Our food and feed laboratories homogenize samples by hand, one at a time, and wash the tool between samples.
We need a benchtop automatic sample homogenizer that works through a batch and washes its own dispersing tools.

1. One load is 24 samples, each 20 g in 40 ml of liquid, in our 165 ml glass beakers (50 mm diameter, 97 mm high). The load must lift out in one go and fit back one way round only.
2. Each sample is worked for 60 s, at a speed set between 3,000 and 25,000 rpm.
3. After each sample its tool is washed in three stages of 30 s: water, solvent, ultrasonic bath. In the water and solvent stages no tool may share liquid with another.
4. A load, with all washing, takes no more than 25 minutes.
5. Nothing may drip from a tool into another sample.
6. It stands on a bench 1,000 mm wide and 600 mm deep, under a shelf 950 mm above the bench.
7. It weighs no more than 90 kg.
8. It runs from one 220 V, 50 Hz, 10 A outlet.
9. It takes tap water by a G1/4 connection, protected against backflow to EN 1717.
10. Solvent vapour must not gather inside the housing.
11. Staff work at its open front. No driven axis may press on a hand with more than 150 N.
12. After a stop, a fault or a mains dip everything stays off until someone presses start, and nothing raised may fall.
13. Any part within reach at the open front must bear a hand that leans on it with 150 N.
14. We need 60 a year.

The maker is a small-series builder of laboratory equipment. It has its own machining, sheet-metal, welding and assembly shops, and suppliers for castings, mouldings, printed parts, extrusions, springs, coatings, electronics and standard components.

---

**Batch time and the socket fix the number of tools**

One cycle is 60 s of work and 3 × 30 s of washing. I plan 100 mm/s sideways and 40 mm/s up and down. Four dips of 160 mm take 8 × 160/40 = 32 s, and the way out and back at most 2 × 574/100 = 11.5 s. That makes 194 s a cycle.

| Option | At the brief's limits | Result |
|---|---|---|
| 1 tool, three axes | 24 × 194 s = 78 min | too slow |
| 3 tools | 8 × 194 s = 26 min | just too slow |
| **4 tools, one behind another** | 6 × 194 s = 19.4 min; 4 × 400 + 300 = 1,900 W, 8.6 A | chosen |
| 6 tools | 2,400 W for the tools alone, 2,200 W at the socket | too much power |
| 4 tools side by side | six rows of beakers 400 + wash 180 + gantry 135 = 715 mm deep | bench is 600 |

Four bought 400 W dispersers stand 75 mm apart, because each is 67 mm wide. The rack has six columns of four beakers at the same 75 mm, so there is no front-to-back axis. Wash stations stand on the left, beakers on the right, and a gantry behind carries the head.

The raised tips are at 349 mm above the bench and the lowered ones at 189 mm, 4.5 mm over a beaker's inside floor. The 60 ml in a 47 mm bore stands about 35 mm deep and covers the 17 mm stator.

**How hard the axes can press**

The slider passes the portal's posts with 13 and 9 mm to spare, so a finger can be caught. I limit the force by motor and lead. Both axes use a 0.5 N m stepper, and a ball screw of 90 % efficiency gives 2π × 0.5 × 0.9 / lead.

| Lead | Peak | Traverse | Lift, head 134 N |
|---|---|---|---|
| 5 mm | 565 N | too strong | rises with 431 N |
| 10 mm | 283 N | too strong | **rises with 149 N** |
| 20 mm | 141 N | **chosen** | 99 N rated won't lift it |

These are static values, and the blow of the moving mass comes on top: full current would leave only 9 and 1 N for it. So the drivers hold the traverse's motor at 70 % current and the lift's at 90 %, for 0.7 × 141 = 99 N sideways and 0.9 × 283 − 134 = 121 N rising.

Running, the motors pull 0.35 N m at full current. At 70 % the traverse has 0.7 × 99 = 69 N. Moving 20 kg at 1 m/s² takes 20 N and the drip tray's spring up to 9 N; the rest is for seals and drag chains. The lift has 0.9 × 198 = 178 N for 134 N, which leaves 44 N for the drag of its guides and chain. A ball screw runs back under load, 134 × 0.010/2π = 0.21 N m, so the lift motor has a 1 N m brake that closes without power. The edges of the portal's opening are hemmed.

**Guides for a head that hangs out in front**

Two size 15 profile rails lie 520 mm apart, behind the portal's lintel and behind a low strip, so neither faces the beakers. A hand leaning with 150 N, 413 mm ahead of them, adds 150 × 413/520 = 119 N to the upper pair of blocks, which are rated at 11.4 kN.

The lift runs on two low size 15 profile rails, with short blocks 68 mm apart. The hand gives 150 × 351/(2 × 68) = 387 N a block, and the head's own weight about 172 N more. Supported 12 mm rods would be plainer, but about 560 N is more than their upper bushes take toward the open side; the blocks are rated at 5.3 kN. A 16 mm aluminium bar behind each rail fills the space to the carriage plate.

**Wells that don't share liquid**

A common trough for each liquid would be simpler, but it mixes the run-off of four tools. Each tool therefore has its own water well and its own solvent well. Clean liquid rises between two sleeves and leaves through four 0.8 mm jets. An outlet that is always open, 3.5 mm for water and 1.5 mm for solvent, lets the well run empty afterwards. The run-off falls 30 mm through air into a trough.

An 18 mm probe has 3.5 mm a side in the 25 mm bore, and 6.5 mm at the funnel. The well block floats 1 mm each way on four posts, and its feed stems tilt on O-rings, so weld distortion can't jam it. The four tools do share the ultrasonic bath.

Water for the wells passes an open cistern, whose inlet ends 30 mm above a full-width sill. The valve gives 2.5 l/min, a pump takes 2, and a standpipe drains the rest.

The valve fills the bath directly, through a spout. With a weir higher than the spout, a blocked overflow pipe would drown it. So the weir ends at 270 mm above the bench, 26.5 mm under the spout, and the bath then spills over its full width into the solvent trough. The overflow pipe keeps the bath at 260 mm, where it covers 71 mm of each tool; a sample wets about 35 mm.

**Drips and the rack**

A motor for a drip tray would need a driver and sensors of its own. Instead, a cam on the head picks the tray up on the way to the beakers and holds it 40 mm under the tips. As the head descends, the cam pushes the tray 33 mm aside, between two columns. About 28 mm of that is done when the tips reach the tray's top, and 21 mm would clear them. A spring brings it back. Its trough is 21 mm wide under 18 mm probes.

Two cones on the deck draw the rack in from 10 mm aside. They stand unevenly about its middle, so a turned rack won't go down.

**Electrics, cables and hoses**

Electrics sit in a console, apart from the wash cabinet. A contactor feeds dispersers, axes and ultrasound. It closes only on the start button and drops with either stop button, a fault or a mains dip. The head's cable takes the lift stroke in a small drag chain of 60 mm radius; a second chain on the floor follows the traverse. Hoses join through a hatch in the cabinet's left wall.

**What 60 a year asks of the pieces**

Only the cup rings and seats reach a number worth a mould: 24 + 24 a machine, 2,880 a year.

| Pieces | Material | Process | What it asks |
|---|---|---|---|
| Housing, base, cage | DC01 1.2 and 2 mm; S235 for cheeks and cage back | laser, brake, powder | reliefs beside bends |
| Rear cover, low strip, trim | aluminium 5052 | laser, powder; cover folded | one thickness each |
| Deck, cabinet top | stainless 304, 3 mm | laser, chamfered rim | flat plates |
| Tank, cistern, fittings | stainless 316 | laser, brake, turn, bend, weld | seams within reach |
| Beams, lift bars, carriage plate, slider, blocks, drive seat | aluminium 6061 | saw, mill, bore | few set-ups |
| Well block, sleeves, stems, drip tray | PP | mill, turn | round seats, open pockets |
| Cones, cam shoe | acetal | turn, mill | |
| Rack, tray carrier, cam, spring, bearing spacers | stainless 304 | laser, brake, turn, coil | reliefs beside the shelves' lips |
| Bezel; controller board | ABS; FR4 | mill; etch and place | |
| Cup rings and seats | PP | injection moulding | draft; slides for the bead |

Dispersers, guides, screws, motors, pumps, valve, switches and the other electrics are bought.

**Order of assembly and service**

Weld the base, then bolt on the cheeks and beams. The upper beam is pinned as datum; the lower one is tightened after the carriage has run along it. The portal slides on from the front with the strip and the tray's carrier. Electrics, console, cabinet and deck follow, then the tank is lowered in. Last come cage, dispersers, covers and rack. Inner sleeves and drip tray lift out by hand for cleaning.

**Check against the brief**

| Need | Verdict |
|---|---|
| 1 Load of 24, one way round | met in fit, **missed in grip**: the rack has no handles and 19 mm for fingers at its left. Against a dropped load it must get two handles that fold below the drip tray; their hinges and their place beside the cabinet have to be worked out, and the grip tested |
| 2 Speed 3,000 to 25,000 rpm | met, by the dispersers' rating |
| 3 Three stages, no shared rinse | met in water and solvent wells while their outlets are clear; residue that blocks a 1.5 mm outlet would let the liquid rise to the jets, to be tested. The bath is shared |
| 4 25 min | 19.4 min by working at the planned speeds, 6 × 237 s = 23.7 min at half of them; to be timed at those that need 11 leaves, with solvent filling |
| 5 No drips | met by geometry, with 1.5 mm a side; to be tested with thick samples |
| 6 Bench and shelf | met: 905 wide over pump and stop button, 507 deep, about 860 high over the cords |
| 7 90 kg | met on estimates: budget 70 kg, sum of pieces about 78 kg; to be weighed |
| 8 One 10 A outlet | not shown: the rated watts draw 8.6 A at a power factor of one, but reach 10 A at 1,900/2,200 = 0.86. The suppliers of dispersers, 24 V supply and generator must state theirs; if the whole falls below 0.86, power factor correction must be added. Running and starting currents to be tested |
| 9 EN 1717 | met for the wells by the 30 mm gap, and for the bath by 301 − 4.5 − 270 = 26.5 mm from the spout's lip to the weir's top, even with a blocked overflow pipe. The limit is twice the 6.5 mm bore, and at least 20 mm; both gaps have to be proved at full flow. The valve's inlet is G1/4 |
| 10 Vapour | to be tested; slots in hatch and floor vent the cabinet. **Missed for flammable solvents**: the dispersers have commutators, which spark. Brushless dispersers must replace these, no wider or heavier and with power factor correction: without it, at about 0.6, they would draw 4 × 400/(220 × 0.6) = 12 A. A supplier for them has to be found, and flammable solvents need their own assessment even then |
| 11 150 N | **missed sideways and rising** until the speeds are set: 99 and 121 N are static values, which leave 51 and 29 N for the blow of the moving mass. Both axes must run as slowly as a test of the blow asks; 5.6 min a load are free for that. **Missed going down**: 0.9 × 283 + 134 = 389 N. Stall sensing helps but isn't a guard. The nut must carry the head from below without pulling it down, and a switch must stop the lift when they part; how the two are guided and where the switch sits has to be worked out. Then 134 N press, which leaves 16 N for the blow, so the test that sets the speed must cover this way too |
| 12 Restart, no fall | **missed if a contact welds**. As long as the single contactor opens, it waits for start, and the brake holds 1 N m against 0.21. A second contactor in series must be added, and both checked before each start; its place, its leads and the contacts that report to the board have to be worked out |
| 13 Leaning hand | met by the head's guides, with about 560 N a block against 5.3 kN. **Missed by the drip tray**: its 16 × 3 mm blade would bend, at 150 × 246/24 = 1,540 MPa, and has to be sized for the hand, with its rail and the low strip that carries them. **Missed by the tray's cam** too: as thin and narrow, it shows 231 mm under the slider and would bend at 150 × 231/24 = 1,440 MPa, so it needs a stiffer section. Cage, tools, rack, deck and cabinet top have still to be calculated |
| 14 60 a year | met in choice of process, for 60/12 = 5 machines a month and 2,880 mouldings a year; shop hours and cost have yet to be worked out |

The model that follows doesn't have what is still to be worked out for needs 1, 8 and 10 to 13. It can't be released until it does.

design.py (build123d, millimetres) builds the pieces and their assembly, and ends with product, the parts list, where each made piece names the folder of its shop programs. Its other words: bodies: what moves as one, the first standing still; joins: how the copies of a body hold; joints: a tree, each at 0 in the pose drawn; after: joints that move first; stops: copies that meet at the end of a range; couples: gears, screws, belts and cables; followers: pushed along until they touch; springs: their two ends; cables: drawn only; order: each copy with the way it comes from, and how far; show: about six seconds of the product at work; carries: the load of its use; yearly: how many are made in a year; spec: the ratings, loads, sizes and flows of such a product; drives: what moves each axis; tools: tool points with their payload; unit: two parts of one bought reducer or screw. Part 1 of 5:

FILE: design.py
"""Automatic sample homogenizer: four dispersers on a traverse and a lift, a rack of 24 cups, and a three-stage wash."""
import functools
import math

from build123d import *


# ---------------------------------------------------------------- sizes
# x from the machine's middle, y from the cabinet's front, z from the bench. Panels share this origin.
SKIN, SHEET, PLATE = 1.2, 2, 3  # covers; base and cage; cheeks and tops. A bend's inside radius is one thickness, a hem's half of one
EDGE_BREAK = 0.3  # a chamfer where hands meet a flat plate's cut edge
# The other cut edges of sheet pieces that hands meet are broken 0.2 to 0.3 by brush or tumbler; they are drawn square
HALF, DEPTH, HEIGHT, OVERHANG = 426, 500, 770, 4
FOOT_H, FOOT_D, FLOOR_Z = 31, 49, 70
PLINTH_X, PLINTH_Y, PLINTH_RIM = 410, (20, 480), 70
FEET = [(x, y) for x in (-366, 366) for y in (50, 450)]
CHANNEL_X, CHANNEL_W = (-175, 175), 50
PORTAL_Y, OPENING_X, OPENING_Z = 365, (-367, 385), 658
STRIP_X, STRIP_Z, TRIM_W = 412, 295, 17
HEM, HEM_Z = 10, (STRIP_Z + 3, OPENING_Z - 13)  # the opening's edges are hemmed behind; from and to on the posts
TRIM_T, TAPE_W = 0.8, 12  # the trim's tape keeps it off the tips of the tray rail's screws
STRIP_BACK = PORTAL_Y + SKIN + PLATE
STRIP_STUDS, STRIP_EARTH = [(-398, 90), (-398, 275), (398, 90), (398, 160)], (330, 110)
WIRE_WAYS, WIRE_WAY, GUARD_T = (-62, 188), (36, 36, 8), 1.5  # lined notches in the strip's foot
CHEEK_X, CHEEK_Y, CHEEK_TOP, CHEEK_BOLT_X = HALF - SKIN, (370, 488), 765, 406
MOTOR_WAY = (662, 726)  # a gap in the cheeks' rear flange lets the traverse motor out
CHEEK_FEET = [(396, y) for y in (390, 426, 462)]
GUSSET, GUSSETS_Y = 30, (377.5, 474.5)  # they carry each cheek in to the plinth's wall and its screws
PORTAL_SCREWS = [(400, 110), (400, 280), (400, 730)]  # y, z on both sides
COVER_Y, COVER_T, COVER_SCREWS_Z, COVER_EARTH = 499, 1.5, (110, 265, 640), (365, 130)
HATCH_LAP, ROOF_HATCH, ROOF_HATCH_AT, ROOF_SCREWS_Y = 16, (180, 50), (-174, 405), 398  # over the carriage's junction box
CABINET_X, CABINET_Z = -86, 312
CABINET_SCREWS = [(-400, 120), (-400, 276), (-119, 60), (-119, 300)]
SIDE_HATCH, SIDE_HATCH_AT = (208, 152), (140, 208)  # y, z in the left wall
TOP_SCREWS = [(-412, 21), (-100, 21)]
TOP_TAB_X, TOP_TAB_W, TOP_TAB_PLAY = -134, 20, 0.4  # a tab of the back wall locates the top, and the wells with it
CONSOLE_X, CONSOLE_Z, KNEE_Z, SLOPE = CABINET_X + 0.6, 173, 94, 13
CONSOLE_SCREWS = [(x, y) for x in (-59, 400) for y in (122, 268)]
DECK_Z, DECK_FRONT = CONSOLE_Z + PLATE, 13
DECK_SCREWS = [(x, y) for x in (-73, 414) for y in (36, 335)]
FOOT_FLANGE, LEAK_HOLES = 42, [(-250, 120), (-250, 300), (-329, 350), (-40, 100), (330, 300)]
DECK_SEAL, DECK_LEFT, DECK_STEP_X = 1.8, CABINET_X + SKIN, OPENING_X[1] - 1 - TRIM_W - SKIN  # the deck stands one sheet's thickness off each wall
CANOPY_Y, CANOPY_Z, CANOPY_REACH, CANOPY_ANGLE = (178, 344), (161, 172), 22, 70  # over the fan and the inlet

# the sloped panel: x as above, v up the slope from the knee
SLOPE_L = (CONSOLE_Z - KNEE_Z) / math.cos(math.radians(SLOPE))
PANEL = Plane((0, 0, KNEE_Z), (1, 0, 0), (0, -math.cos(math.radians(SLOPE)), math.sin(math.radians(SLOPE))))
BUTTON_PITCH, BUTTON_HOLE = 42.5, 16.2
BUTTONS = [(4 + k * BUTTON_PITCH, v) for v in (53, 27) for k in (-1, 0, 1)] + [(341 + k * BUTTON_PITCH, 53) for k in (-1, 0, 1)]
FRONT_STOP = BUTTONS[-2]  # left of the start button
BUTTON_TAB = 4  # pitch of a button's tabs: common on the left, break in the middle, make on the right
KEYPAD_AT, BEZEL, BEZEL_FLOOR, KEYPAD = (174, 41.5), (185, 74, 5.5), 3, (165, 58)
SCREEN, SCREEN_AT = (56, 33), (1, -5)
DISPLAY_FRAME, DISPLAY_BOARD, DISPLAY_HOLES = (66, 38), (87, 44), [(u, v) for u in (-40, 40) for v in (-18, 18)]  # about the screen's middle
DISPLAY_BACK, TAIL_AT, TAIL_SLOT = 8, (SCREEN_AT[0], 22), (34, 8)  # the slot passes the tail's 11-way XH plug
KEYS = [(u, v) for u in (-70, -47.5, 47.5, 70) for v in (-15, 0, 15)]

# rack: six columns of four cups
COLUMN_PITCH, ROW_PITCH, RACK_AT = 66.6, 75, (136.5, 199.5)
ROWS = [RACK_AT[1] + (k - 1.5) * ROW_PITCH for k in range(4)]
CUP_GRID = [((i - 2.5) * COLUMN_PITCH, (k - 1.5) * ROW_PITCH) for i in range(6) for k in range(4)]
SHELF, SHELF_LIP, SHELF_Z, SHELF_HOLE = (406, 295), 9, (187.5, 241), 57
CORNER_POSTS = [(x, y) for x in (-195, 195) for y in (-136.5, 136.5)]
INNER_POSTS = [(k * 2 * COLUMN_PITCH, y) for k in (-1, 0, 1) for y in (-ROW_PITCH, ROW_PITCH)]
POST_D, POST_L, POST_THREAD = 8, SHELF_Z[1] - SHELF_Z[0] - SKIN, 10
RACK_FOOT_L, RACK_STUD = SHELF_Z[0] - SKIN - DECK_Z, 8
RACK_CONES = [(-2 * COLUMN_PITCH, 0), (COLUMN_PITCH, 0)]  # they draw the rack in from 10 aside, and take it one way round only
CONE_D, CONE_TIP, CONE_ANGLE, CONE_PLAY, CONE_SHANK, CONE_RECESS, CONE_THREAD = 24, 4, 30, 0.6, SHELF_Z[0] - DECK_Z, (6, 1), 12
CONE_H = CONE_SHANK + (CONE_D - CONE_TIP) / 2 / math.tan(math.radians(CONE_ANGLE))
RING_D, RING_H, RING_BORE, RING_BARB, SEAT_DROP = 60.5, 2.5, 52, 0.4, 5.5
RING_DROP, RING_DRAFT, SEAT_MOUTH = 7.5, 0.15, (58.6, -1)  # the seat's funnel: its diameter on top, and where it ends
CUP_D, CUP_H = 50, 97  # 165 ml

# wash tank: water wells, solvent wells, and the ultrasonic bath left of the weir
TANK_X, TANK_Y, TANK_Z, WEIR_X, WEIR_Z = (-311, -116), (48, 338), 144, -240, 270
WATER_X, SOLVENT_X, BATH_X, WELL_TOP = -152, -212, -276, 323
WELLS = [(x, y) for x in (WATER_X, SOLVENT_X) for y in ROWS]
# Clean liquid rises between a well's two sleeves and sprays the probe through four jets. Their 90 mm of head or more shares it out evenly.
# Each well has an outlet of its own, always open: while the jets run the liquid stands 60 to 70 over it, and covers the rotor; then the well runs empty.
# The run-off falls 30 through air into its row's trough, so no well shares liquid with another.
OUTER_SLEEVE = (35, 32, 16)  # seat, bore, depth in the block
SLEEVE_PRESS, SLEEVE_WALL, SLEEVE_LEAD, SLEEVE_BARB, BARB_GROOVE = 0.08, 2, 0.8, 0.35, (0.45, 3)
INNER_BORE, INNER_DEEP, INNER_HEAD, INNER_MOUTH, JET_D, JET_DROP = 25, 137, 3, (31, 6), 0.8, 18
OUTLETS_D, NOSE, CENTRE_HOLE = (3.5, 1.5), (8, 4), (3.4, 3)  # for 0.5 l/min of water and 0.1 of solvent a well; the nose drips clear of the block
FOOT_SEAT, STEM_SEAT = (29, 7), (14, 8)  # bore and depth
SEAL_PLAY, SEAL_GROOVE, SEAL_CORD = 0.2, (2, 1.2), 1.5  # width and depth from the bore, for a squeeze of a fifth
WELL_BLOCK_H, WELL_BLOCK_X, WELL_BLOCK_Y, WELL_BLOCK_Z = 40, (-236, -119), (63, 334), 179
DRAIN_D, GALLERY_D, GALLERY_Z, GALLERY_PLUG, FEED_OFFSET = 12, 12.5, 15.5, (14, 1.5, 10), 21
FEEDS, DRAINS = [(WATER_X + FEED_OFFSET, 101), (SOLVENT_X + FEED_OFFSET, 298)], [(WATER_X, 186), (SOLVENT_X, 152)]  # under each gallery; in each trough
DIVIDER_X, DIVIDER_Z = -174, 165  # between the two troughs
# The block floats 1 each way on its four posts, and its two feed stems tilt in their sockets to follow it by 1.4
BLOCK_SCREWS, BLOCK_HOLE, BLOCK_POST_D, BLOCK_THREAD = [(x, y + ROW_PITCH / 2) for x in (WATER_X, SOLVENT_X) for y in ROWS[:3:2]], 7, 14, 12
STEM_LAND, STEM_RING, STEM_WAIST, STEM_END_PLAY, NIPPLE_BODY, NIPPLE_BORE, NIPPLE_TIP = 5, 3, 12, 0.5, 18, 8, 16
PIPE_THREAD, NIPPLE_COLLAR, NIPPLE_L = (20.96, 1.814), (25, 3), 18  # G1/2
BATH_DRAIN = (-292, 254)
SPIGOT_L, SPIGOT_PILOT, SPIGOT_BORE, NIPPLE_D, HOSE_D, DRAIN_BARB, DRAIN_HOSE_D = 18, 9, 6.5, 9, 11, 14, 17
FILL_AT, SPOUT_REACH = (200, 301), 8  # the spout's lip stands 26.5 over the weir, so that a blocked overflow can't drown it
LEVEL_AT, OVERFLOW_AT, OVERFLOW_Z, OVERFLOW_R, OVERFLOW_TAIL = (150, 250), (-297, 224), 260, 28, 25
TRANSDUCERS_Y, PORT_Z, DRAIN_Z, PUMP_AT, VALVE_AT, GROMMET_AT = (122, 283), 88, 92, (310, 225), (78, 103), (208, 125)
# Tap water reaches the wells only by way of an open cistern on the tank's left wall and a pump. Its inlet's lip stands 30 over its sill: an air gap of type AB to EN 1717
CISTERN_W, CISTERN_Y, CISTERN_Z, CISTERN_SILL, CISTERN_TOP = 34, (252, 338), 165, 232, 302
CISTERN_IN_Z, CISTERN_OUT_Z, STANDPIPE_Y, STANDPIPE_Z, STANDPIPE_PORT_Y = 286, 177, 324, (146, 210), 330
TANK_LEFT = TANK_X[0] - SKIN
CISTERN_X = TANK_LEFT - CISTERN_W / 2
RINSE_AT, RINSE_STUDS, RINSE_REACH = (179, CISTERN_OUT_Z), (-23, 75), 38  # the pump's head, its studs below and above that, and the ends of its barbs
PROBE_SEAL = (12.7, 18, 1.5)  # bonded seal M12

# head and carriage: x from the carriage's middle
CARRIAGE_X, TRAVERSE, STROKE = -174, (-102, 472), 160
CAGE_X, CAGE_Y, CAGE_Z, CAGE_BACK, BAND_H, CAGE_RETURN, CAGE_LIP = 56, (48, 362), (549, 697), 6, 42, 12, 9
WINDOW, WINDOW_Z, AIR_SLOT = (73, 97, 10), 624.5, (-33.5, 228, 17, 235)
CAGE_SCREWS = [(x, z) for x in (-34, 34) for z in (584, 622)]
PROBE_X, NECK_D, PROBE_D, PROBE_L = 12, 43, 18, 222
SEAT, SEAT_SLIT, CLAMP_Z, CLAMP_THREAD = (60, 298, 20), 4, 13, 20
SEAT_SCREWS, CLAMPS_Y = [(-10, y) for y in (64, 137, 262, 344)], [y + ROW_PITCH / 2 for y in ROWS[:3]]
SEAT_Z, SEAT_Y, SEAT_SET = CAGE_Z[0] + SHEET, 204, 2  # slots let the probes be set over the wells, this far each way
DRIVE_Z = SEAT_Z + SEAT[2]
FINGER_HOLE, RELEASE_Z = 25, 28  # through the left wall to the probes' release buttons
SOCKET_RAIL, SOCKETS_Y, SOCKET_Z, SOCKET_EARS = (22, 185, 315), (200, 230, 260, 290), 651, [(y, 626) for y in (200, 275)]
CLIP_W, CLIP_T, CLIP_REACH = 10, 1.2, {3: 9.5, 6: 11, 8: 12}  # from the screw to the cable, by its diameter
SLIDER_X, SLIDER_Z, SLIDER_T = 78, (526, 635), 20
RAIL_X, RAIL_Z, RAIL_H = 58, (290, 670), 40  # RAIL_Z: the narrow part of the carriage plate; RAIL_H: from there to the slider
LIFT_RAIL, LIFT_RAIL_L, LIFT_RAIL_MID, LIFT_RAIL_HOLES = (15, 12.5, 11), 324, 502, [60 * k - 150 for k in range(6)]  # low profile rail 15; its screws miss those behind the plate
LIFT_BLOCK_H, LIFT_BLOCK_L, LIFT_BLOCK_HOLES = 24, 40.1, [(0, -13), (0, 13)]
LIFT_BAR_W, LIFT_BAR_T = 24, RAIL_H - LIFT_BLOCK_H
RAIL_HOLES = [(0, LIFT_RAIL_MID + z) for z in LIFT_RAIL_HOLES]
LIFT_BLOCKS = [(x, z) for x in (-RAIL_X, RAIL_X) for z in (SLIDER_Z[0] + 20.5, SLIDER_Z[1] - 20.5)]
LIFT_BLOCK_SCREWS = [(x + v, z) for x, z in LIFT_BLOCKS for u, v in LIFT_BLOCK_HOLES]
SLIDER_BACK = CAGE_Y[1] + SLIDER_T
LIFT_SEAT = SLIDER_BACK + LIFT_BLOCK_H  # the lift rails' feet, on their bars
FRAME_Y, FRAME_T, FRAME_Z = SLIDER_BACK + RAIL_H, 12, (189, 765)  # the carriage plate
FRAME_X, FRAME_WIDE, FRAME_WINDOW, FORK_X, NOTCH_X = 74, 83, 42, 30, 20
GUIDE_H, GUIDE_L, GUIDE_X, GUIDES_Z = 28, 61.4, 61, (225, 745)  # size 15 profile rail
GUIDE_HOLES = [(u, v) for u in (-13, 13) for v in (-13, 13)]
GUIDES = [(x, z) for z in GUIDES_Z for x in (-GUIDE_X, GUIDE_X)]
GUIDE_SEAT = FRAME_Y + FRAME_T + GUIDE_H
TRACK_MID, TRACK_L, TRACK_PITCH = CARRIAGE_X + sum(TRAVERSE) / 2, 770, 60
TRACK_HOLES = [k * TRACK_PITCH for k in range(-6, 7)]
BEAM_L, BEAM_H, BEAM_T, BEAM_SHOULDER, BEAM_BOLT_Z, RAIL_HALF = 836, 40, 25, 2, 12, 7.5
BEAM_PIN, BEAM_PIN_OUT, BEAM_PIN_HOLES = (5, 16), 6, (5.6, 5.1)  # the upper beam is the datum; the lower one has play, and is tightened once the carriage has run along it
BUFFER_D, BUFFER_H = 15, 10
SENSOR, SENSOR_HOLES, SENSOR_GAP, SENSOR_LEAD = (44, 12, 7), (30, 39), 2, 2  # each switch trips this far before its buffer
TRAVERSE_SENSORS = [CARRIAGE_X + end + side * (FRAME_WIDE - SENSOR_LEAD) for end, side in zip(TRAVERSE, (-1, 1))]
BOX, BOX_Z, BOX_EARS, BOX_GLAND_Z = (90, 28, 60), 720, 37, -20

# the head's cable takes the lift's stroke in a small drag chain, which stands in an arch behind the lintel
HEAD_CABLE_D, LOOP_W, LOOP_R, LOOP_Y, LOOP_END_L, LOOP_HOLES = 8, 16, 60, 381, 22, (-16, -6)  # a bend of 7.5 diameters
LOOP_MOVING = (25, 696)  # x and z at which the chain leaves its end, upward
LOOP_FIXED = (LOOP_MOVING[0] - 2 * LOOP_R, LOOP_MOVING[1] - STROKE / 2)
LUG_X, LUG_SCREWS = (-15, 27), [(x, LOOP_Y - CLIP_REACH[HEAD_CABLE_D]) for x in (-8, 8)]  # on the slider's top
STAY_Z, RISER_Y = LOOP_FIXED[1] - LOOP_END_L / 2, 431  # the cable turns under the stay and rises to the box
STAY_SCREWS, STAY_CLIP = [(x, STAY_Z) for x in (-60, -49)], (RISER_Y - CLIP_REACH[HEAD_CABLE_D], STAY_Z)
LEADS_X, LEAD_CLIPS_Z = -68, {3: (520,), 6: (380, 305)}  # the lift's sensor leads run down the back of the plate

# both ends of the conduit ride on the carriage; a drag chain under the lower beam takes its cables on to the floor
CONDUIT_D, CONDUIT_X, CONDUIT_Y = 18, (-133, -124), FRAME_Y - BOX[1] / 2  # x under its bend and at its foot
ARM_Z, ARM_X, ARM_Y, ARM_FLANGE, ARM_SCREWS = 181, (-140, -36), (388, 486), 24, [(-74, 198), (-48, 198)]
CHAIN_W, CHAIN_H, CHAIN_Y, CHAIN_END_L, CHAIN_HOLES = 37, 15, 467, 36, [(-28, 0), (-12, 0)]
CHAIN_FIXED_X, CHAIN_MOVING_X, CHAIN_SPARE = -9, -40, 10  # where it leaves its two ends, toward +x

# both screw drives: z along the screw from its shoulder on the fixed bearings; the driven plate lies toward -y
SCREW_D, SCREW_OFFSET, JOURNAL_L, STUB_L = 16, 33, 36, 15
TRAVERSE_LEAD, TRAVERSE_L, TRAVERSE_AT = 20, 650, (-265, FRAME_Y + FRAME_T + SCREW_OFFSET, 695)
LIFT_LEAD, LIFT_L, LIFT_AT = 10, 371, (CARRIAGE_X, SLIDER_BACK + SCREW_OFFSET, 275)
TRAVERSE_NUT_X, LIFT_NUT_Z = 35, 594  # flange seats of the nuts
NUT_D, NUT_PCD, NUT_FLANGE, HOUSING_L, HOUSING_HALF = 28, 38, 10, 40, 26  # SFS16 nut
NUT_HOLES = [(NUT_PCD / 2 * math.cos(math.radians(a)), NUT_PCD / 2 * math.sin(math.radians(a))) for a in (45, 135, 225, 315, 180, 0)]
HOUSING_SCREWS = [(x, z) for x in (-18, 18) for z in (8, 32)]
BALL_GROOVE, LIFT_STARTS = (1.7, 1.1), 2  # radius, depth
FIXED_BEARING, FLOATING_BEARING, SHOULDER_D = (12, 28, 8), (10, 26, 8), 23  # 6001 and 6000
BEARING_BLOCK_Z, END_BLOCK_T, END_BLOCK_HALF, SPACER_L = (-18, 4), 12, 18, 8
MOTOR_Z, MOTOR_SIDE, MOTOR_L, MOTOR_PILOT, BRAKE_L = -76, 56.4, 41, 38.1, 39  # NEMA 23 flange
MOTOR_HOLES = [(x, y) for x in (-23.57, 23.57) for y in (-23.57, 23.57)]  # NEMA 23 flange
LANTERN_HALF, LANTERN_WALL, KEY_HOLE, COUPLING_Z, SET_SCREWS_Z = 28.5, 6, 8, -68, (-44, -62)
LANTERN_TOP = BEARING_BLOCK_Z[0] - 0.4  # it stands off the block, so that its spigot clamps the outer rings at any tolerance
HANG_X, HANG_HOLES_Y = GUIDES_Z[1] - BEAM_H / 2 - TRAVERSE_AT[2], (1, 12)  # the traverse blocks hang under the beam
EAR_Y, BEARING_EAR_X, END_EAR_X, EAR_RIM, EAR_PLAY = FRAME_Y - LIFT_AT[1], 41, 31, 9, 0.3  # the lift blocks sit on the plate's front
STOP_ROD_L, NEAR_BUFFERS, FAR_BUFFERS = 135, [(NUT_PCD / 2, 0), (-NUT_PCD / 2, 0)], [(-21, -10), (21, -2)]  # on the traverse's and the lift's blocks
LIFT_SENSORS_Z, LIFT_SENSOR_X = (LIFT_NUT_Z + HOUSING_L - SENSOR_LEAD, LIFT_NUT_Z - STROKE + SENSOR_LEAD), -HOUSING_HALF - SENSOR_GAP

# drip tray: parked under the cabinet's top, picked up and pushed aside by a cam on the head
TRAY_X, TRAY_W, TRAY_Y, TRAY_Z, TRAY_ASIDE, TRAY_SPARE = -100, 24, (66, 345), (297, 309), 33, 5  # aside, it stands midway between two columns
TRAY_TRAVEL = CARRIAGE_X + PROBE_X + TRAVERSE[1] + TRAY_ASIDE + TRAY_SPARE - TRAY_X
TRAY_WALL, TRAY_CORNER, TROUGH_END, TRAY_STUD, TRAY_STUD_Y, TRAY_HOLE = 1.5, 3, 331, (4, 6), 338, 6
BLADE_W, BLADE_TIP, BLADE_PLAY, BLADE_TOP = 16, 130, 0.3, TRAY_Z[0] + PLATE  # the tray straddles the carrier's blade, and lifts off it
NICHE_Y, NICHE_Z, NICHE_W = 46, 293, 27  # a shelf parts the parked tray from the cabinet; a finger gets in before the tray's nose
MINI_Z, MINI_H, MINI_BLOCK, MINI_L = 280, 10, 28.9, 485  # size 9 miniature rail
MINI_MID, MINI_HOLES, MINI_BLOCK_HOLES = TRAY_X + TRAY_TRAVEL / 2, [10 + k * 20 for k in range(-12, 12)], [(u, v) for u in (-5, 5) for v in (-7.5, 7.5)]
CARRIER_Y, TONGUE_END, TONGUE_H = STRIP_BACK + MINI_H, -44, 8
SHOE_X, SHOE_Y, SHOE_Z, SHOE_H, SHOE_R, SHOE_SCREW_X = (-54, -30), (-5, 4.8), 258, 14, 4, -38
SHOE_POCKET = (TONGUE_END - 3, SHOE_X[1] + 4, TONGUE_H + 0.3, 2.5)  # from, to, width, corner
SPRING_Z, SPRING_ANCHOR_X, SPRING_D, SPRING_Y, SPRING_POST_D = 244, -402, 8, 373.6, 5
SPRING_WIRE, SPRING_COILS, SPRING_FREE = 0.7, 328, 243
SPRING_L = TRAY_X - SPRING_ANCHOR_X - SPRING_POST_D
STANDOFF_D = {3: 4.2, 4: 7.1}
TRAY_BUFFER = (8, 6)  # a rubber sleeve on each stop pin
TRAY_PINS = [(TRAY_X + end + side * (MINI_BLOCK + TRAY_BUFFER[0]) / 2, MINI_Z + 9) for end, side in ((0, -1), (TRAY_TRAVEL, 1))]
STRIP_THREADS = [*((MINI_MID + x, MINI_Z) for x in MINI_HOLES[::2]), (SPRING_ANCHOR_X, SPRING_Z)]
CAM_FACE, CAM_W, CAM_Z, CAM_POCKET, CAM_SCREWS_Z = PROBE_X + SHOE_X[0], 16, (250, 268, 308, 562), 2.5, (534, 554)
CAM_X, CAM_SEAT, CAM_SEAT_Z = CAM_FACE + TRAY_ASIDE - CAM_W / 2, (CAM_W + 0.4, 52), CAM_Z[3] - 22

# electrics on the console's floor and right wall
SUPPLY_AT, SUPPLY_HOLES = (65, 295), [(x, y) for x in (-75, 75) for y in (-25, 25)]
DRIVERS, DRIVER_EARS = [(-15, 145), (40, 145)], 55
GENERATOR_AT, GENERATOR_EARS, FILTER_AT, FILTER_EARS, CONTACTOR_AT, CONTACTOR_EARS = (330, 120), 52, (240, 230), 33, (320, 230), 36
EARTH_AT, EARTH_BAR_AT, EARTH_BAR_EARS, EARTH_WAYS = (375, 212), (282, 305), 48, [6.5 * (k - 5.5) for k in range(12)]
UNIT_SCREWS = [(x, y + side * ear) for (x, y), ear in [*((p, DRIVER_EARS) for p in DRIVERS), (GENERATOR_AT, GENERATOR_EARS), (FILTER_AT, FILTER_EARS), (CONTACTOR_AT, CONTACTOR_EARS), (EARTH_BAR_AT, EARTH_BAR_EARS)] for side in (-1, 1)]
UNIT_SCREWS += [(CHAIN_FIXED_X + u, CHAIN_Y + v) for u, v in CHAIN_HOLES]
FLOOR_NUTS = CABINET_SCREWS + CONSOLE_SCREWS + UNIT_SCREWS
BOARD_AT, BOARD, BOARD_Z = (170, 125), (160, 100, 1.6), 78
BOARD_HOLES = [(x, y) for x in (-75, 0, 75) for y in (-45, 45)]
PLUGS = {"wash": (-58, 43), "traverse": (-36, 43), "carriage": (-16, 43), "power": (16, 43), "contactor": (36, 43), "stop": (58, 43),
         "traverse driver": (-72, 18), "lift driver": (-72, -6), "level": (-72, -28), "fan": (72, 22), "generator": (72, 4), "spindles": (72, -18),
         "left buttons": (-52, -43), "keypad": (-22, -43), "display": (22, -43), "right buttons": (44, -43), "start": (60, -43)}
# JST plugs: VH for the heavy leads, PH for thin signal cables, XH for the rest. No two have both the same series and the same number of ways, so a lead fits its own socket only
PLUG_PITCH, VH_WAYS = {"VH": 3.96, "XH": 2.5, "PH": 2}, {"power": 2, "stop": 3, "contactor": 4}
VH_PEG_D, VH_PEG_AT = 1.45, (-1.5, 3.4)  # from pin 1 of a shrouded JST VH header
PLUG_SERIES = {**dict.fromkeys(PLUGS, "XH"), **dict.fromkeys(VH_WAYS, "VH"), **dict.fromkeys(("generator", "level", "spindles", "traverse driver", "lift driver", "display"), "PH")}
INLET_AT, FAN_AT, STOP_AT, FAN_PITCH = (310, 122), (215, 122), (150, 125), 50

# metric fasteners
PITCH = {3: 0.5, 4: 0.7, 5: 0.8, 6: 1}
CLEAR = {3: 3.4, 4: 4.5, 5: 5.5, 6: 6.6}
SINK = {4: (8, 4.5), 5: (9.5, 5.5), 6: (11, 6.5)}
CLINCH = {3: (4.2, 6.3, 1.5), 4: (5.4, 7.9, 2), 6: (8.7, 11, 4)}  # hole, body, height
WELD_FLANGE = (1.5, 0.8)  # of a weld stud: wider than its shank by, height

X, Y, Z = Vector(1, 0, 0), Vector(0, 1, 0), Vector(0, 0, 1)
CUT = Mode.SUBTRACT
BASE = (Align.CENTER, Align.CENTER, Align.MIN)


# ---------------------------------------------------------------- features, used inside BuildPart
def slab(x, y, z, mode=Mode.ADD):
    """A block between the limits x, y and z."""
    with Locations((sum(x) / 2, sum(y) / 2, sum(z) / 2)):
        Box(abs(x[1] - x[0]), abs(y[1] - y[0]), abs(z[1] - z[0]), mode=mode)


def rods(points, way, d, length, mode=Mode.ADD):
    with Locations(*[Plane(p, z_dir=way) for p in points]):
        Cylinder(d / 2, length, align=BASE, mode=mode)


def holes(points, way, d, depth):
    rods(points, way, d, depth, CUT)


def cones(points, way, d0, d1, length, mode=CUT):
    with Locations(*[Plane(p, z_dir=way) for p in points]):
        Cone(d0 / 2, d1 / 2, length, align=BASE, mode=mode)


def tapped(points, way, m, depth):
    """Blind tapped holes, drilled 2.5 pitches deeper than the thread."""
    core, drilled = m - PITCH[m], depth + 2.5 * PITCH[m]
    holes(points, way, m, depth)
    holes(points, way, core, drilled)
    cones([Vector(p) + way * drilled for p in points], way, core, 0, 0.3 * core)


def counterbored(points, way, m, depth):
    holes(points, way, CLEAR[m], depth)
    holes(points, way, *SINK[m])


def seats(points, way, d, depth, lead=0.5):
    """Bores with a lead-in chamfer."""
    holes(points, way, d, depth)
    cones(points, way, d + 2 * lead, d, lead)


def outline(plane, points, radius=0):
    with BuildSketch(plane) as sketch:
        Polygon(*points, align=None)
        if radius:
            fillet(sketch.vertices(), radius)
    return sketch.sketch


def pads(plane, centres, w, h, radius=0):
    """Rectangles with round corners; at half the width, slots."""
    with BuildSketch(plane) as sketch:
        with Locations(*centres):
            if radius == min(w, h) / 2:
                SlotOverall(max(w, h), min(w, h), rotation=90 * (h > w))
            elif radius:
                RectangleRounded(w, h, radius)
            else:
                Rectangle(w, h)
    return sketch.sketch


def hexagon(z, flats):
    with BuildSketch(Plane.XY.offset(z)) as sketch:
        RegularPolygon(flats / 2, 6, major_radius=False)
    return sketch.sketch


def turned(points, mode=Mode.ADD):
    """Revolves the section (r, z) about z."""
    revolve(outline(Plane.XZ, points), Axis.Z, mode=mode)


def radii(section):
    """A section of (diameter, z) as (r, z)."""
    return [(d / 2, z) for d, z in section]


def front(y):
    """The plane at y whose sketch axes are x and z; it faces the viewer."""
    return Plane.XZ.offset(-y)


def flange(a, b, out, up, height, t, angle=90, relief=(0, 0), wider=(0, 0)):
    """Folds a flange along the outer corner a-b of a wall that runs toward out, turning toward up.
    relief: width of the notch beside each end; wider: how far the flat reaches past each end."""
    a, b = Vector(a), Vector(b)
    along, length = (b - a).normalized(), (b - a).length
    setback = 2 * t * math.tan(math.radians(angle / 2))
    at = lambda s: Plane(a + along * s, out, out.cross(up))
    way = lambda s, n: (s * math.cos(math.radians(angle)) - n * math.sin(math.radians(angle)), s * math.sin(math.radians(angle)) + n * math.cos(math.radians(angle)))
    strip = lambda s, back: outline(at(s), [(-back, 0), (t, 0), (t, t), (-back, t)])
    extrude(strip(0, setback), length, along, mode=CUT)
    for start, width in ((-relief[0], relief[0]), (length, relief[1])):
        if width:
            extrude(strip(start, setback + t / 2), width, along, mode=CUT)
    with BuildSketch(at(0)) as bend:
        with BuildLine():
            inner, outer = (CenterArc((-setback, 2 * t), r, -90, angle) for r in (t, 2 * t))
            Line(inner @ 0, outer @ 0)
            Line(inner @ 1, outer @ 1)
        make_face()
    extrude(bend.sketch, length, along)
    extrude(outline(at(-wider[0]), [way(setback, 0), way(height, 0), way(height, t), way(setback, t)]), length + sum(wider), along)


def hem(a, b, out, up, leg, t, relief):
    """Folds the edge a-b of a wall that runs toward out right back, toward up. relief: width of the notch beside each end."""
    a, b = Vector(a), Vector(b)
    along, length, r = (b - a).normalized(), (b - a).length, 1.5 * t
    at = lambda s: Plane(a + along * s, out, out.cross(up))
    strip = lambda s, back: outline(at(s), [(-back, 0), (t, 0), (t, t), (-back, t)])
    extrude(strip(0, r), length, along, mode=CUT)
    for start in (-relief, length):
        extrude(strip(start, r + t / 2), relief, along, mode=CUT)
    with BuildSketch(at(0)) as fold:
        with BuildLine():
            inner, outer = (CenterArc((-r, r), radius, -90, 180) for radius in (r - t, r))
            Line(inner @ 0, outer @ 0)
            Polyline(inner @ 1, (-leg, 2 * t), (-leg, 3 * t), outer @ 1)
        make_face()
    extrude(fold.sketch, length, along)


def openings(face):
    """The outlines of a face's windows and slots, without its round holes."""
    return [wire for wire in face.inner_wires() if wire.edges().filter_by(GeomType.LINE)]


def at_z(points, z):
    return [(x, y, z) for x, y in points]


def at_y(points, y):
    return [(x, y, z) for x, z in points]


def at_x(points, x):
    return [(x, y, z) for y, z in points]


def about(centres, offsets):
    return [(x + u, y + v) for x, y in centres for u, v in offsets]


def mirrored(points):
    return [(side * x, y) for side in (-1, 1) for x, y in points]


RELIEF = (1.5, 1.5)


# ---------------------------------------------------------------- base and gantry
def make_plinth():
    top, inset = FLOOR_Z - SHEET - FOOT_H, 2.5 * SHEET
    with BuildPart() as plinth:
        slab((-PLINTH_X, PLINTH_X), PLINTH_Y, (FOOT_H, FOOT_H + SHEET))
        for side, y in zip((-1, 1), PLINTH_Y):
            flange((inset - PLINTH_X, y, FOOT_H), (PLINTH_X - inset, y, FOOT_H), Y * side, Z, top, SHEET, relief=(inset, inset), wider=(inset - 0.6, inset - 0.6))
            flange((side * PLINTH_X, PLINTH_Y[0] + inset, FOOT_H), (side * PLINTH_X, PLINTH_Y[1] - inset, FOOT_H), X * side, Z, top, SHEET, wider=(2.5, 2.5))
        window = pads(Plane.XY.offset(FOOT_H), [(0, sum(PLINTH_Y) / 2)], 2 * (PLINTH_X - PLINTH_RIM), PLINTH_Y[1] - PLINTH_Y[0] - 2 * PLINTH_RIM, 20)
        extrude(window, SHEET, mode=CUT)
        holes(at_z(FEET, FOOT_H), Z, 11, SHEET)
    return plinth.part


def make_cross_channel():
    half = (PLINTH_Y[1] - PLINTH_Y[0]) / 2 - 2.5 * SHEET
    with BuildPart() as channel:
        slab((-CHANNEL_W / 2, CHANNEL_W / 2), (-half, half), (0, SHEET))
        for side in (-1, 1):
            flange((side * CHANNEL_W / 2, -half, 0), (side * CHANNEL_W / 2, half, 0), X * side, Z, FLOOR_Z - FOOT_H - 2 * SHEET, SHEET)
    return channel.part


def floor_blank():
    under = FLOOR_Z - SHEET
    with BuildPart() as floor:
        extrude(pads(Plane.XY.offset(under), [(0, DEPTH / 2)], 2 * HALF - 0.6, DEPTH - 0.6, 2.5), SHEET)
        for points, d in ((FLOOR_NUTS, CLINCH[4][0]), ([EARTH_AT], 4), (LEAK_HOLES, 8)):
            holes(at_z(points, under), Z, d, SHEET)
        holes(at_z(about([SUPPLY_AT], SUPPLY_HOLES), under), Z, CLEAR[4], SHEET)
        holes(at_z(about([BOARD_AT], BOARD_HOLES), under), Z, STANDOFF_D[3], SHEET)
        holes(at_z(mirrored(CHEEK_FEET), under), Z, CLINCH[6][0], SHEET)
        extrude(pads(Plane.XY.offset(under), [(10 * k, 221) for k in range(16)], 4, 26, 2), SHEET, mode=CUT)  # air outlet
        extrude(pads(Plane.XY.offset(under), [(10 * k - 330, 205) for k in range(12)], 4, 110, 2), SHEET, mode=CUT)  # solvent vapour sinks out of the cabinet
    return floor.part


def make_floor():  # the machine is lifted by the rim that overhangs the plinth
    with BuildPart() as floor:
        add(floor_blank())
        chamfer(floor.faces().sort_by(Axis.Z)[0].outer_wire().edges(), EDGE_BREAK)
    return floor.part


def cheek():
    inside, back = CHEEK_X - PLATE, CHEEK_Y[1]
    with BuildPart() as side:
        slab((inside, CHEEK_X), CHEEK_Y, (FLOOR_Z, CHEEK_TOP))
        flange((CHEEK_X, back, FLOOR_Z + 10), (CHEEK_X, back, MOTOR_WAY[0]), Y, -X, 30, PLATE, relief=(10, MOTOR_WAY[1] - MOTOR_WAY[0]))
        flange((CHEEK_X, back, MOTOR_WAY[1]), (CHEEK_X, back, CHEEK_TOP), Y, -X, 30, PLATE)
        flange((CHEEK_X, CHEEK_Y[0], FLOOR_Z), (CHEEK_X, back - 10, FLOOR_Z), -Z, -X, 40, PLATE, relief=(0, 10))
        holes(at_z(CHEEK_FEET, FLOOR_Z), Z, CLEAR[6], PLATE)
        holes([(CHEEK_BOLT_X, back, z + v) for z in GUIDES_Z for v in (-BEAM_BOLT_Z, BEAM_BOLT_Z)], -Y, CLEAR[6], PLATE)
        for z, d in zip(GUIDES_Z, BEAM_PIN_HOLES):
            holes([(CHEEK_BOLT_X, back, z)], -Y, d, PLATE)
        holes([(CHEEK_BOLT_X, back, z) for z in COVER_SCREWS_Z], -Y, STANDOFF_D[4], PLATE)
        holes(at_x(PORTAL_SCREWS, inside), X, CLINCH[4][0], PLATE)
    return side.part


def make_right_cheek():
    return cheek()


def make_left_cheek():
    return mirror(cheek(), Plane.YZ)


def make_gusset():  # from the inner corner of a cheek's foot
    with BuildPart() as gusset:
        extrude(outline(front(PLATE / 2), [(0, 4), (4, 0), (GUSSET, 0), (GUSSET, 4), (4, GUSSET), (0, GUSSET)]), PLATE, -Y)
    return gusset.part


def beam():
    """The rail's seat is y = 0, its middle z = 0."""
    depth = BEAM_T - BEAM_SHOULDER
    with BuildPart() as bar:
        slab((-BEAM_L / 2, BEAM_L / 2), (0, depth), (-BEAM_H / 2, BEAM_H / 2))
        slab((-BEAM_L / 2, BEAM_L / 2), (-BEAM_SHOULDER, 0), (-BEAM_H / 2, -RAIL_HALF))
        tapped([(TRACK_MID + x, 0, 0) for x in TRACK_HOLES], Y, 4, 12)
        holes([(side * CHEEK_BOLT_X, depth, v) for side in (-1, 1) for v in (-BEAM_BOLT_Z, BEAM_BOLT_Z)], -Y, 6, BEAM_T)
        holes([(side * CHEEK_BOLT_X, depth, 0) for side in (-1, 1)], -Y, BEAM_PIN[0], BEAM_T)
    return bar.part


def make_lower_beam():
    with BuildPart() as bar:
        add(beam())
        tapped([(x, SENSOR_GAP + y - GUIDE_H, BEAM_H / 2) for x in TRAVERSE_SENSORS for y in SENSOR_HOLES], -Z, 3, 7)
    return bar.part


HANGERS = [(TRAVERSE_AT[0] + s, TRAVERSE_AT[1] + y) for s in (sum(BEARING_BLOCK_Z) / 2, TRAVERSE_L + FLOATING_BEARING[2] / 2) for y in HANG_HOLES_Y]


def make_upper_beam():
    with BuildPart() as bar:
        add(beam())
        holes([(x, y - GUIDE_SEAT, BEAM_H / 2) for x, y in HANGERS], -Z, CLEAR[5], BEAM_H)
    return bar.part


# ---------------------------------------------------------------- covers
ROOF_SCREWS = [(ROOF_HATCH_AT[0] + side * (ROOF_HATCH[0] + HATCH_LAP) / 2, ROOF_SCREWS_Y) for side in (-1, 1)]
SIDE_SCREWS = about([SIDE_HATCH_AT], [(u * (SIDE_HATCH[0] + HATCH_LAP) / 2, v * (SIDE_HATCH[1] + HATCH_LAP) / 2) for u in (-1, 1) for v in (-1, 1)])


def make_portal():
    inset, deep = 2.5 * SKIN, DEPTH - PORTAL_Y
    with BuildPart() as portal:
        slab((-HALF, HALF), (PORTAL_Y, PORTAL_Y + SKIN), (FLOOR_Z, HEIGHT))
        slab(OPENING_X, (PORTAL_Y, PORTAL_Y + SKIN), (FLOOR_Z, OPENING_Z), CUT)
        hem((OPENING_X[0] + RELIEF[0], PORTAL_Y, OPENING_Z), (OPENING_X[1] - RELIEF[0], PORTAL_Y, OPENING_Z), -Z, Y, HEM, SKIN, RELIEF[0])
        for x, out in zip(OPENING_X, (X, -X)):
            hem(*[(x, PORTAL_Y, z) for z in HEM_Z], out, Y, HEM, SKIN, RELIEF[0])
        flange((inset - HALF, PORTAL_Y, HEIGHT), (HALF - inset, PORTAL_Y, HEIGHT), Z, Y, deep, SKIN, relief=(inset, inset), wider=(1.6, 1.6))
        for side in (-1, 1):
            flange((side * HALF, PORTAL_Y, FLOOR_Z), (side * HALF, PORTAL_Y, HEIGHT - inset), X * side, Y, deep, SKIN, wider=(0, inset - 0.4))
            holes(at_x(PORTAL_SCREWS, side * HALF), -X * side, CLEAR[4], SKIN)
        holes(at_y(STRIP_STUDS, PORTAL_Y), Y, 4, SKIN)
        extrude(pads(Plane.XY.offset(HEIGHT), [ROOF_HATCH_AT], *ROOF_HATCH, 8), -SKIN, mode=CUT)
        holes(at_z(ROOF_SCREWS, HEIGHT), -Z, CLINCH[4][0], SKIN)
    return portal.part


def make_top_cover():
    with BuildPart() as cover:
        extrude(pads(Plane.XY.offset(HEIGHT), [ROOF_HATCH_AT], ROOF_HATCH[0] + 2 * HATCH_LAP, ROOF_HATCH[1] + HATCH_LAP, 6), SKIN)
        holes(at_z(ROOF_SCREWS, HEIGHT), Z, CLEAR[4], SKIN)
    return cover.part


def make_rear_cover():
    half, back = CHEEK_X - 0.4, COVER_Y + COVER_T
    ends = (FLOOR_Z + 0.4, HEIGHT - SKIN - 0.4)
    with BuildPart() as cover:
        slab((-half, half), (COVER_Y, back), ends)
        for side, z in zip((-1, 1), ends):
            flange((-half, back, z), (half, back, z), Z * side, -Y, 11, COVER_T)
        holes(at_y(mirrored([(CHEEK_BOLT_X, z) for z in COVER_SCREWS_Z]), COVER_Y), Y, CLEAR[4], COVER_T)
        holes(at_y([COVER_EARTH], COVER_Y), Y, 4, COVER_T)
    return cover.part


def make_low_strip():
    with BuildPart() as strip:
        extrude(pads(front(STRIP_BACK), [(0, (FLOOR_Z + STRIP_Z) / 2)], 2 * STRIP_X, STRIP_Z - FLOOR_Z, 2), PLATE)
        extrude(pads(front(STRIP_BACK), [(x, FLOOR_Z) for x in WIRE_WAYS], *WIRE_WAY), PLATE, mode=CUT)
        holes(at_y(STRIP_STUDS, STRIP_BACK), -Y, CLEAR[4], PLATE)
        holes(at_y(STRIP_THREADS, STRIP_BACK), -Y, 3, PLATE)
        holes(at_y(TRAY_PINS, STRIP_BACK), -Y, STANDOFF_D[3], PLATE)
        holes(at_y([STRIP_EARTH], STRIP_BACK), -Y, 4, PLATE)
    return strip.part


def border(wide, y):
    """A band round the strip's top and ends."""
    left, right = OPENING_X[0] + 1, OPENING_X[1] - 1
    with BuildPart() as band:
        slab((left, right), y, (DECK_Z - 10, STRIP_Z))
        slab((left + wide, right - wide), y, (FLOOR_Z, STRIP_Z - wide), CUT)
    return band.part


def make_strip_trim():
    return border(TRIM_W, (PORTAL_Y, PORTAL_Y + TRIM_T))


def make_cabinet_front():
    """The front and the right wall."""
    with BuildPart() as wall:
        slab((-HALF, CABINET_X), (0, SKIN), (FLOOR_Z, CABINET_Z))
        flange((CABINET_X, 0, FLOOR_Z), (CABINET_X, 0, CABINET_Z), X, Y, PORTAL_Y, SKIN)
        flange((5 - HALF, 0, CABINET_Z), (CABINET_X - 6, 0, CABINET_Z), Z, Y, 30, SKIN, relief=RELIEF)
        flange((CABINET_X, 40, FLOOR_Z), (CABINET_X, PORTAL_Y - 25, FLOOR_Z), -Z, -X, FOOT_FLANGE, SKIN, relief=RELIEF)
        slab((CABINET_X - SKIN, CABINET_X), (NICHE_Y, PORTAL_Y), (NICHE_Z, CABINET_Z), CUT)  # the drip tray's niche
        flange((CABINET_X, NICHE_Y + 2, NICHE_Z), (CABINET_X, PORTAL_Y - 2, NICHE_Z), Z, -X, NICHE_W, SKIN, relief=(2, 2))
        holes(at_z(TOP_SCREWS, CABINET_Z), -Z, CLINCH[4][0], SKIN)
        holes(at_z(CABINET_SCREWS[2:], FLOOR_Z), Z, CLEAR[4], SKIN)
        holes(at_x([GROMMET_AT], CABINET_X), -X, 20, SKIN)
    return wall.part


PUMP_SCREWS, VALVE_SCREWS = about([PUMP_AT], [(-33, 0), (33, 0)]), about([VALVE_AT], [(-22, 0), (22, 0)])
PORTS, DRAIN_PORTS = [(y, PORT_Z) for x, y in (FEEDS[1], BATH_DRAIN)], [(y, DRAIN_Z) for x, y in (*DRAINS, OVERFLOW_AT, (CISTERN_X, STANDPIPE_PORT_Y))]


def make_cabinet_back():  # the back and the left wall
    back, tab = (PORTAL_Y - SKIN, PORTAL_Y), (TOP_TAB_X - TOP_TAB_W / 2, TOP_TAB_X + TOP_TAB_W / 2)
    with BuildPart() as wall:
        slab((-HALF, CABINET_X - SKIN), back, (FLOOR_Z, CABINET_Z))
        flange((-HALF, PORTAL_Y, FLOOR_Z), (-HALF, PORTAL_Y, CABINET_Z), -X, -Y, PORTAL_Y - SKIN, SKIN)
        flange((6 - HALF, PORTAL_Y, CABINET_Z), (tab[0] - 6, PORTAL_Y, CABINET_Z), Z, -Y, 15, SKIN, relief=RELIEF)
        flange((-HALF, 25, FLOOR_Z), (-HALF, PORTAL_Y - 25, FLOOR_Z), -Z, X, FOOT_FLANGE, SKIN, relief=RELIEF)
        slab(tab, back, (CABINET_Z, CABINET_Z + PLATE))
        slab((CABINET_X - NICHE_W - 2, CABINET_X), back, (NICHE_Z, CABINET_Z), CUT)
        extrude(pads(Plane.YZ.offset(-HALF), [SIDE_HATCH_AT], *SIDE_HATCH, 12), SKIN, mode=CUT)
        holes(at_z(CABINET_SCREWS[:2], FLOOR_Z), Z, CLEAR[4], SKIN)
        for points, d in ((PORTS, 12.4), (DRAIN_PORTS, 16.4), ([PUMP_AT], 34), (PUMP_SCREWS, CLINCH[3][0]), ([VALVE_AT], 14), (VALVE_SCREWS, CLEAR[4]), (SIDE_SCREWS, CLINCH[4][0])):
            holes(at_x(points, -HALF), X, d, SKIN)
    return wall.part


def service_panel_blank():
    wall = Plane.YZ.offset(-HALF)
    with BuildPart() as panel:
        extrude(pads(wall, [SIDE_HATCH_AT], SIDE_HATCH[0] + 2 * HATCH_LAP, SIDE_HATCH[1] + 2 * HATCH_LAP, 6), -SKIN)
        extrude(pads(wall, about([SIDE_HATCH_AT], [(10 * k, v) for k in range(-8, 9) for v in (-35, 35)]), 4, 50, 2), -SKIN, mode=CUT)
        holes(at_x(SIDE_SCREWS, -HALF), -X, CLEAR[4], SKIN)
    return panel.part


def make_service_panel():  # its slots let air in, which leaves through the floor with the solvent's vapour
    with BuildPart() as panel:
        add(service_panel_blank())
        outside = panel.faces().sort_by(Axis.X)[0]
        chamfer([edge for wire in (outside.outer_wire(), *openings(outside)) for edge in wire.edges()], EDGE_BREAK)
    return panel.part


def cabinet_top_blank():
    left, right = -HALF - OVERHANG, CABINET_X + 2
    with BuildPart() as top:
        extrude(pads(Plane.XY.offset(CABINET_Z), [((left + right) / 2, (PORTAL_Y - OVERHANG) / 2)], right - left, PORTAL_Y + OVERHANG, 3), PLATE)
        extrude(pads(Plane.XY.offset(CABINET_Z), [(sum(TANK_X) / 2, sum(TANK_Y) / 2)], TANK_X[1] - TANK_X[0], TANK_Y[1] - TANK_Y[0], 2), PLATE, mode=CUT)
        extrude(pads(Plane.XY.offset(CABINET_Z), [(TOP_TAB_X, PORTAL_Y)], TOP_TAB_W + TOP_TAB_PLAY, 2 * SKIN + TOP_TAB_PLAY), PLATE, mode=CUT)
        holes(at_z(TOP_SCREWS, CABINET_Z), Z, CLEAR[4], PLATE)
    return top.part


def make_cabinet_top():
    with BuildPart() as top:
        add(cabinet_top_blank())
        under, *_, upper = top.faces().sort_by(Axis.Z)
        chamfer([edge for wire in (under.outer_wire(), upper.outer_wire(), *openings(upper)) for edge in wire.edges()], EDGE_BREAK)
    return top.part


DISPLAY_SCREWS = about([SCREEN_AT], DISPLAY_HOLES)


def on_panel(points, out=0):
    return [PANEL.from_local_coords((x, v, out)) for x, v in points]

def make_console_front():
    with BuildPart() as wall:
        slab((CONSOLE_X, HALF), (0, SKIN), (FLOOR_Z, KNEE_Z))
        flange((CONSOLE_X, 0, KNEE_Z), (HALF, 0, KNEE_Z), Z, Y, SLOPE_L, SKIN, SLOPE)
        flange(*on_panel([(CONSOLE_X, SLOPE_L), (HALF, SLOPE_L)]), PANEL.y_dir, -PANEL.z_dir, 28, SKIN, 90 - SLOPE)
        holes(on_panel(BUTTONS), -PANEL.z_dir, BUTTON_HOLE, SKIN)
        holes(on_panel(about([KEYPAD_AT], DISPLAY_SCREWS)), -PANEL.z_dir, STANDOFF_D[3], SKIN)
        extrude(pads(PANEL, about([KEYPAD_AT], [SCREEN_AT]), DISPLAY_FRAME[0] + 1, DISPLAY_FRAME[1] + 1, 1), -SKIN, mode=CUT)
        extrude(pads(PANEL, about([KEYPAD_AT], [TAIL_AT]), *TAIL_SLOT, 2.5), -SKIN, mode=CUT)  # for the keypad's tail
        holes(at_z(DECK_SCREWS[::2], CONSOLE_Z), -Z, CLINCH[4][0], SKIN)
    return wall.part


def console_side(x, inward):
    """A side wall that butts inside the console's front."""
    lean, under = math.tan(math.radians(SLOPE)), CONSOLE_Z - SKIN
    knee = KNEE_Z - SKIN * math.tan(math.radians(SLOPE / 2))
    nose = lambda z: (SKIN + (z - knee) * lean, z)
    with BuildPart() as wall:
        shape = [(SKIN, FLOOR_Z), (PORTAL_Y, FLOOR_Z), (PORTAL_Y, CONSOLE_Z), (47, CONSOLE_Z), (47, under), (nose(under)[0] + 1, under), nose(under - 1), nose(knee)]
        extrude(outline(Plane.YZ.offset(x), shape), SKIN, inward)
        flange((x, 54, CONSOLE_Z), (x, PORTAL_Y, CONSOLE_Z), Z, inward, 21, SKIN, relief=(1.5, 0))
        flange((x, 110, FLOOR_Z), (x, 285, FLOOR_Z), -Z, inward, FOOT_FLANGE, SKIN, relief=RELIEF)
        holes(at_z([p for p in DECK_SCREWS[1::2] if abs(p[0] - x) < FOOT_FLANGE], CONSOLE_Z), -Z, CLINCH[4][0], SKIN)
        holes(at_z([p for p in CONSOLE_SCREWS if abs(p[0] - x) < FOOT_FLANGE], FLOOR_Z), Z, CLEAR[4], SKIN)
    return wall.part


def make_console_left():
    with BuildPart() as wall:
        add(console_side(CONSOLE_X, X))
        holes(at_x([GROMMET_AT], CONSOLE_X), X, 20, SKIN)
    return wall.part


INLET_SCREWS = about([INLET_AT], [(-20, 0), (20, 0)])
FAN_HOLES = [(u * FAN_PITCH / 2, v * FAN_PITCH / 2) for u in (-1, 1) for v in (-1, 1)]


def make_console_right():
    face = Plane.YZ.offset(HALF)
    with BuildPart() as wall:
        add(console_side(HALF, -X))
        extrude(pads(face, [INLET_AT], 27.5, 47.5, 1), -SKIN, mode=CUT)  # IEC 60320 C14 inlet with switch
        for k in range(-3, 4):
            extrude(pads(face, about([FAN_AT], [(7 * k, 0)]), 4, round(2 * math.sqrt(28**2 - (7 * k) ** 2)), 2), -SKIN, mode=CUT)
        for points, d in ((INLET_SCREWS, CLINCH[3][0]), (about([FAN_AT], FAN_HOLES), CLEAR[4]), ([STOP_AT], BUTTON_HOLE)):
            holes(at_x(points, HALF), -X, d, SKIN)
    return wall.part


def make_canopy():  # it sheds what runs off the deck
    with BuildPart() as canopy:
        slab((HALF, HALF + SKIN), CANOPY_Y, CANOPY_Z)
        flange(*[(HALF, y, CANOPY_Z[0]) for y in CANOPY_Y], -Z, X, CANOPY_REACH, SKIN, CANOPY_ANGLE)
    return canopy.part


def deck_blank():
    right, height = HALF + OVERHANG, (CONSOLE_Z, DECK_Z)
    with BuildPart() as deck:
        slab((DECK_LEFT, right), (DECK_FRONT, PORTAL_Y), height)
        slab((DECK_STEP_X, right), (PORTAL_Y - SKIN, PORTAL_Y), height, CUT)
        corners = deck.edges().filter_by(Axis.Z)
        fillet(corners.group_by(Axis.Y)[0] + corners.group_by(Axis.X)[-1].sort_by(Axis.Y)[-1:], 3)
        holes(at_z(DECK_SCREWS, CONSOLE_Z), Z, CLEAR[4], PLATE)
    return deck.part


def make_deck():
    with BuildPart() as deck:
        add(deck_blank())
        under, *_, upper = deck.faces().sort_by(Axis.Z)
        chamfer(under.outer_wire().edges() + upper.outer_wire().edges(), EDGE_BREAK)
    return deck.part


def make_bezel():
    with BuildPart() as bezel:
        extrude(pads(Plane.XY, [(0, 0)], *BEZEL[:2], 4), BEZEL[2])
        extrude(pads(Plane.XY.offset(BEZEL_FLOOR), [(0, 0)], *KEYPAD, 3.5), BEZEL[2], mode=CUT)
        chamfer(bezel.faces().sort_by(Axis.Z)[-1].edges(), 1.5)
        extrude(pads(Plane.XY, [SCREEN_AT], DISPLAY_FRAME[0] + 2, DISPLAY_FRAME[1] + 2, 2.5), BEZEL_FLOOR, mode=CUT)
        extrude(pads(Plane.XY, [TAIL_AT], *TAIL_SLOT, 2.5), BEZEL_FLOOR, mode=CUT)
        holes(at_z(DISPLAY_SCREWS, 0), Z, CLEAR[3], BEZEL_FLOOR)
        cones(at_z(DISPLAY_SCREWS, BEZEL_FLOOR), -Z, 6.8, CLEAR[3], 1.7)
    return bezel.part


# ---------------------------------------------------------------- wash tank
def make_tank_shell():
    ends = (TANK_Y[0] - SKIN, TANK_Y[1] + SKIN)
    with BuildPart() as shell:
        slab(TANK_X, ends, (TANK_Z, TANK_Z + SKIN))
        for side, y in zip((-1, 1), ends):
            flange((TANK_X[0], y, TANK_Z), (TANK_X[1], y, TANK_Z), Y * side, Z, CABINET_Z - TANK_Z, SKIN)
        for points, d in (([BATH_DRAIN, *BLOCK_SCREWS], SPIGOT_PILOT), (FEEDS, NIPPLE_BODY), ([*DRAINS, OVERFLOW_AT], DRAIN_BARB)):
            holes(at_z(points, TANK_Z), Z, d + 0.2, SKIN)  # each is sealed by the weld round its fitting
    return shell.part


def tank_wall(grown, top):
    """A wall across the tank, from x = 0; it follows the shell's inside, or its outside when grown."""
    low = TANK_Z + SKIN - grown
    with BuildPart() as wall:
        slab((0, SKIN), (TANK_Y[0] - grown, TANK_Y[1] + grown), (low, top))
        fillet(wall.edges().filter_by(Axis.X).group_by(Axis.Z)[0], SKIN + grown)
    return wall.part


def make_tank_right():
    return tank_wall(SKIN, CABINET_Z)


def make_tank_left():
    with BuildPart() as wall:
        add(tank_wall(SKIN, CABINET_Z))
        holes(at_x([FILL_AT], 0), X, SPIGOT_PILOT + 0.2, SKIN)
        holes(at_x([LEVEL_AT], 0), X, 12.2, SKIN)
    return wall.part


def make_weir():
    return tank_wall(0, WEIR_Z)


def make_divider():
    return tank_wall(0, DIVIDER_Z)


def make_cistern():  # its floor, its tall front, and its back, which is the sill
    ends = (TANK_LEFT - CISTERN_W, TANK_LEFT)
    with BuildPart() as cistern:
        slab(ends, CISTERN_Y, (CISTERN_Z, CISTERN_Z + SKIN))
        for y, out, top in zip(CISTERN_Y, (-Y, Y), (CISTERN_TOP, CISTERN_SILL)):
            flange(*[(x, y, CISTERN_Z) for x in ends], out, Z, top - CISTERN_Z, SKIN)
        holes([(CISTERN_X, CISTERN_Y[0], CISTERN_IN_Z)], Y, 12.4, SKIN)
        holes([(CISTERN_X, CISTERN_Y[0], CISTERN_OUT_Z)], Y, SPIGOT_PILOT + 0.2, SKIN)
        holes([(CISTERN_X, STANDPIPE_Y, CISTERN_Z)], Z, DRAIN_BARB + 0.2, SKIN)
    return cistern.part


def make_cistern_side():
    with BuildPart() as side:
        slab((0, SKIN), CISTERN_Y, (CISTERN_Z, CISTERN_TOP))
        fillet(side.edges().filter_by(Axis.X), 2 * SKIN)
    return side.part


def make_standpipe():  # it takes off what the pump doesn't draw
    return ring(DRAIN_D, DRAIN_BARB, STANDPIPE_Z[1] - STANDPIPE_Z[0])


SPIGOT_SECTION = [(8.2, SPIGOT_L), (9.4, SPIGOT_L - 6), (9.4, SPIGOT_L - 7), (8.2, SPIGOT_L - 7), (8.2, SPIGOT_L - 10), (9.4, SPIGOT_L - 10), (9.4, 3), (13, 3), (13, 0)]  # diameter, z


def spigot(pilot):
    """For hose of 8 bore; its pilot goes through the tank's wall."""
    with BuildPart() as part:
        turned([(SPIGOT_BORE / 2, SPIGOT_L), *radii(SPIGOT_SECTION), (SPIGOT_PILOT / 2, 0), (SPIGOT_PILOT / 2, -pilot), (SPIGOT_BORE / 2, -pilot)])
    return part.part


def make_spigot():
    return spigot(SKIN)


def make_fill_spout():
    return spigot(SKIN + SPOUT_REACH)
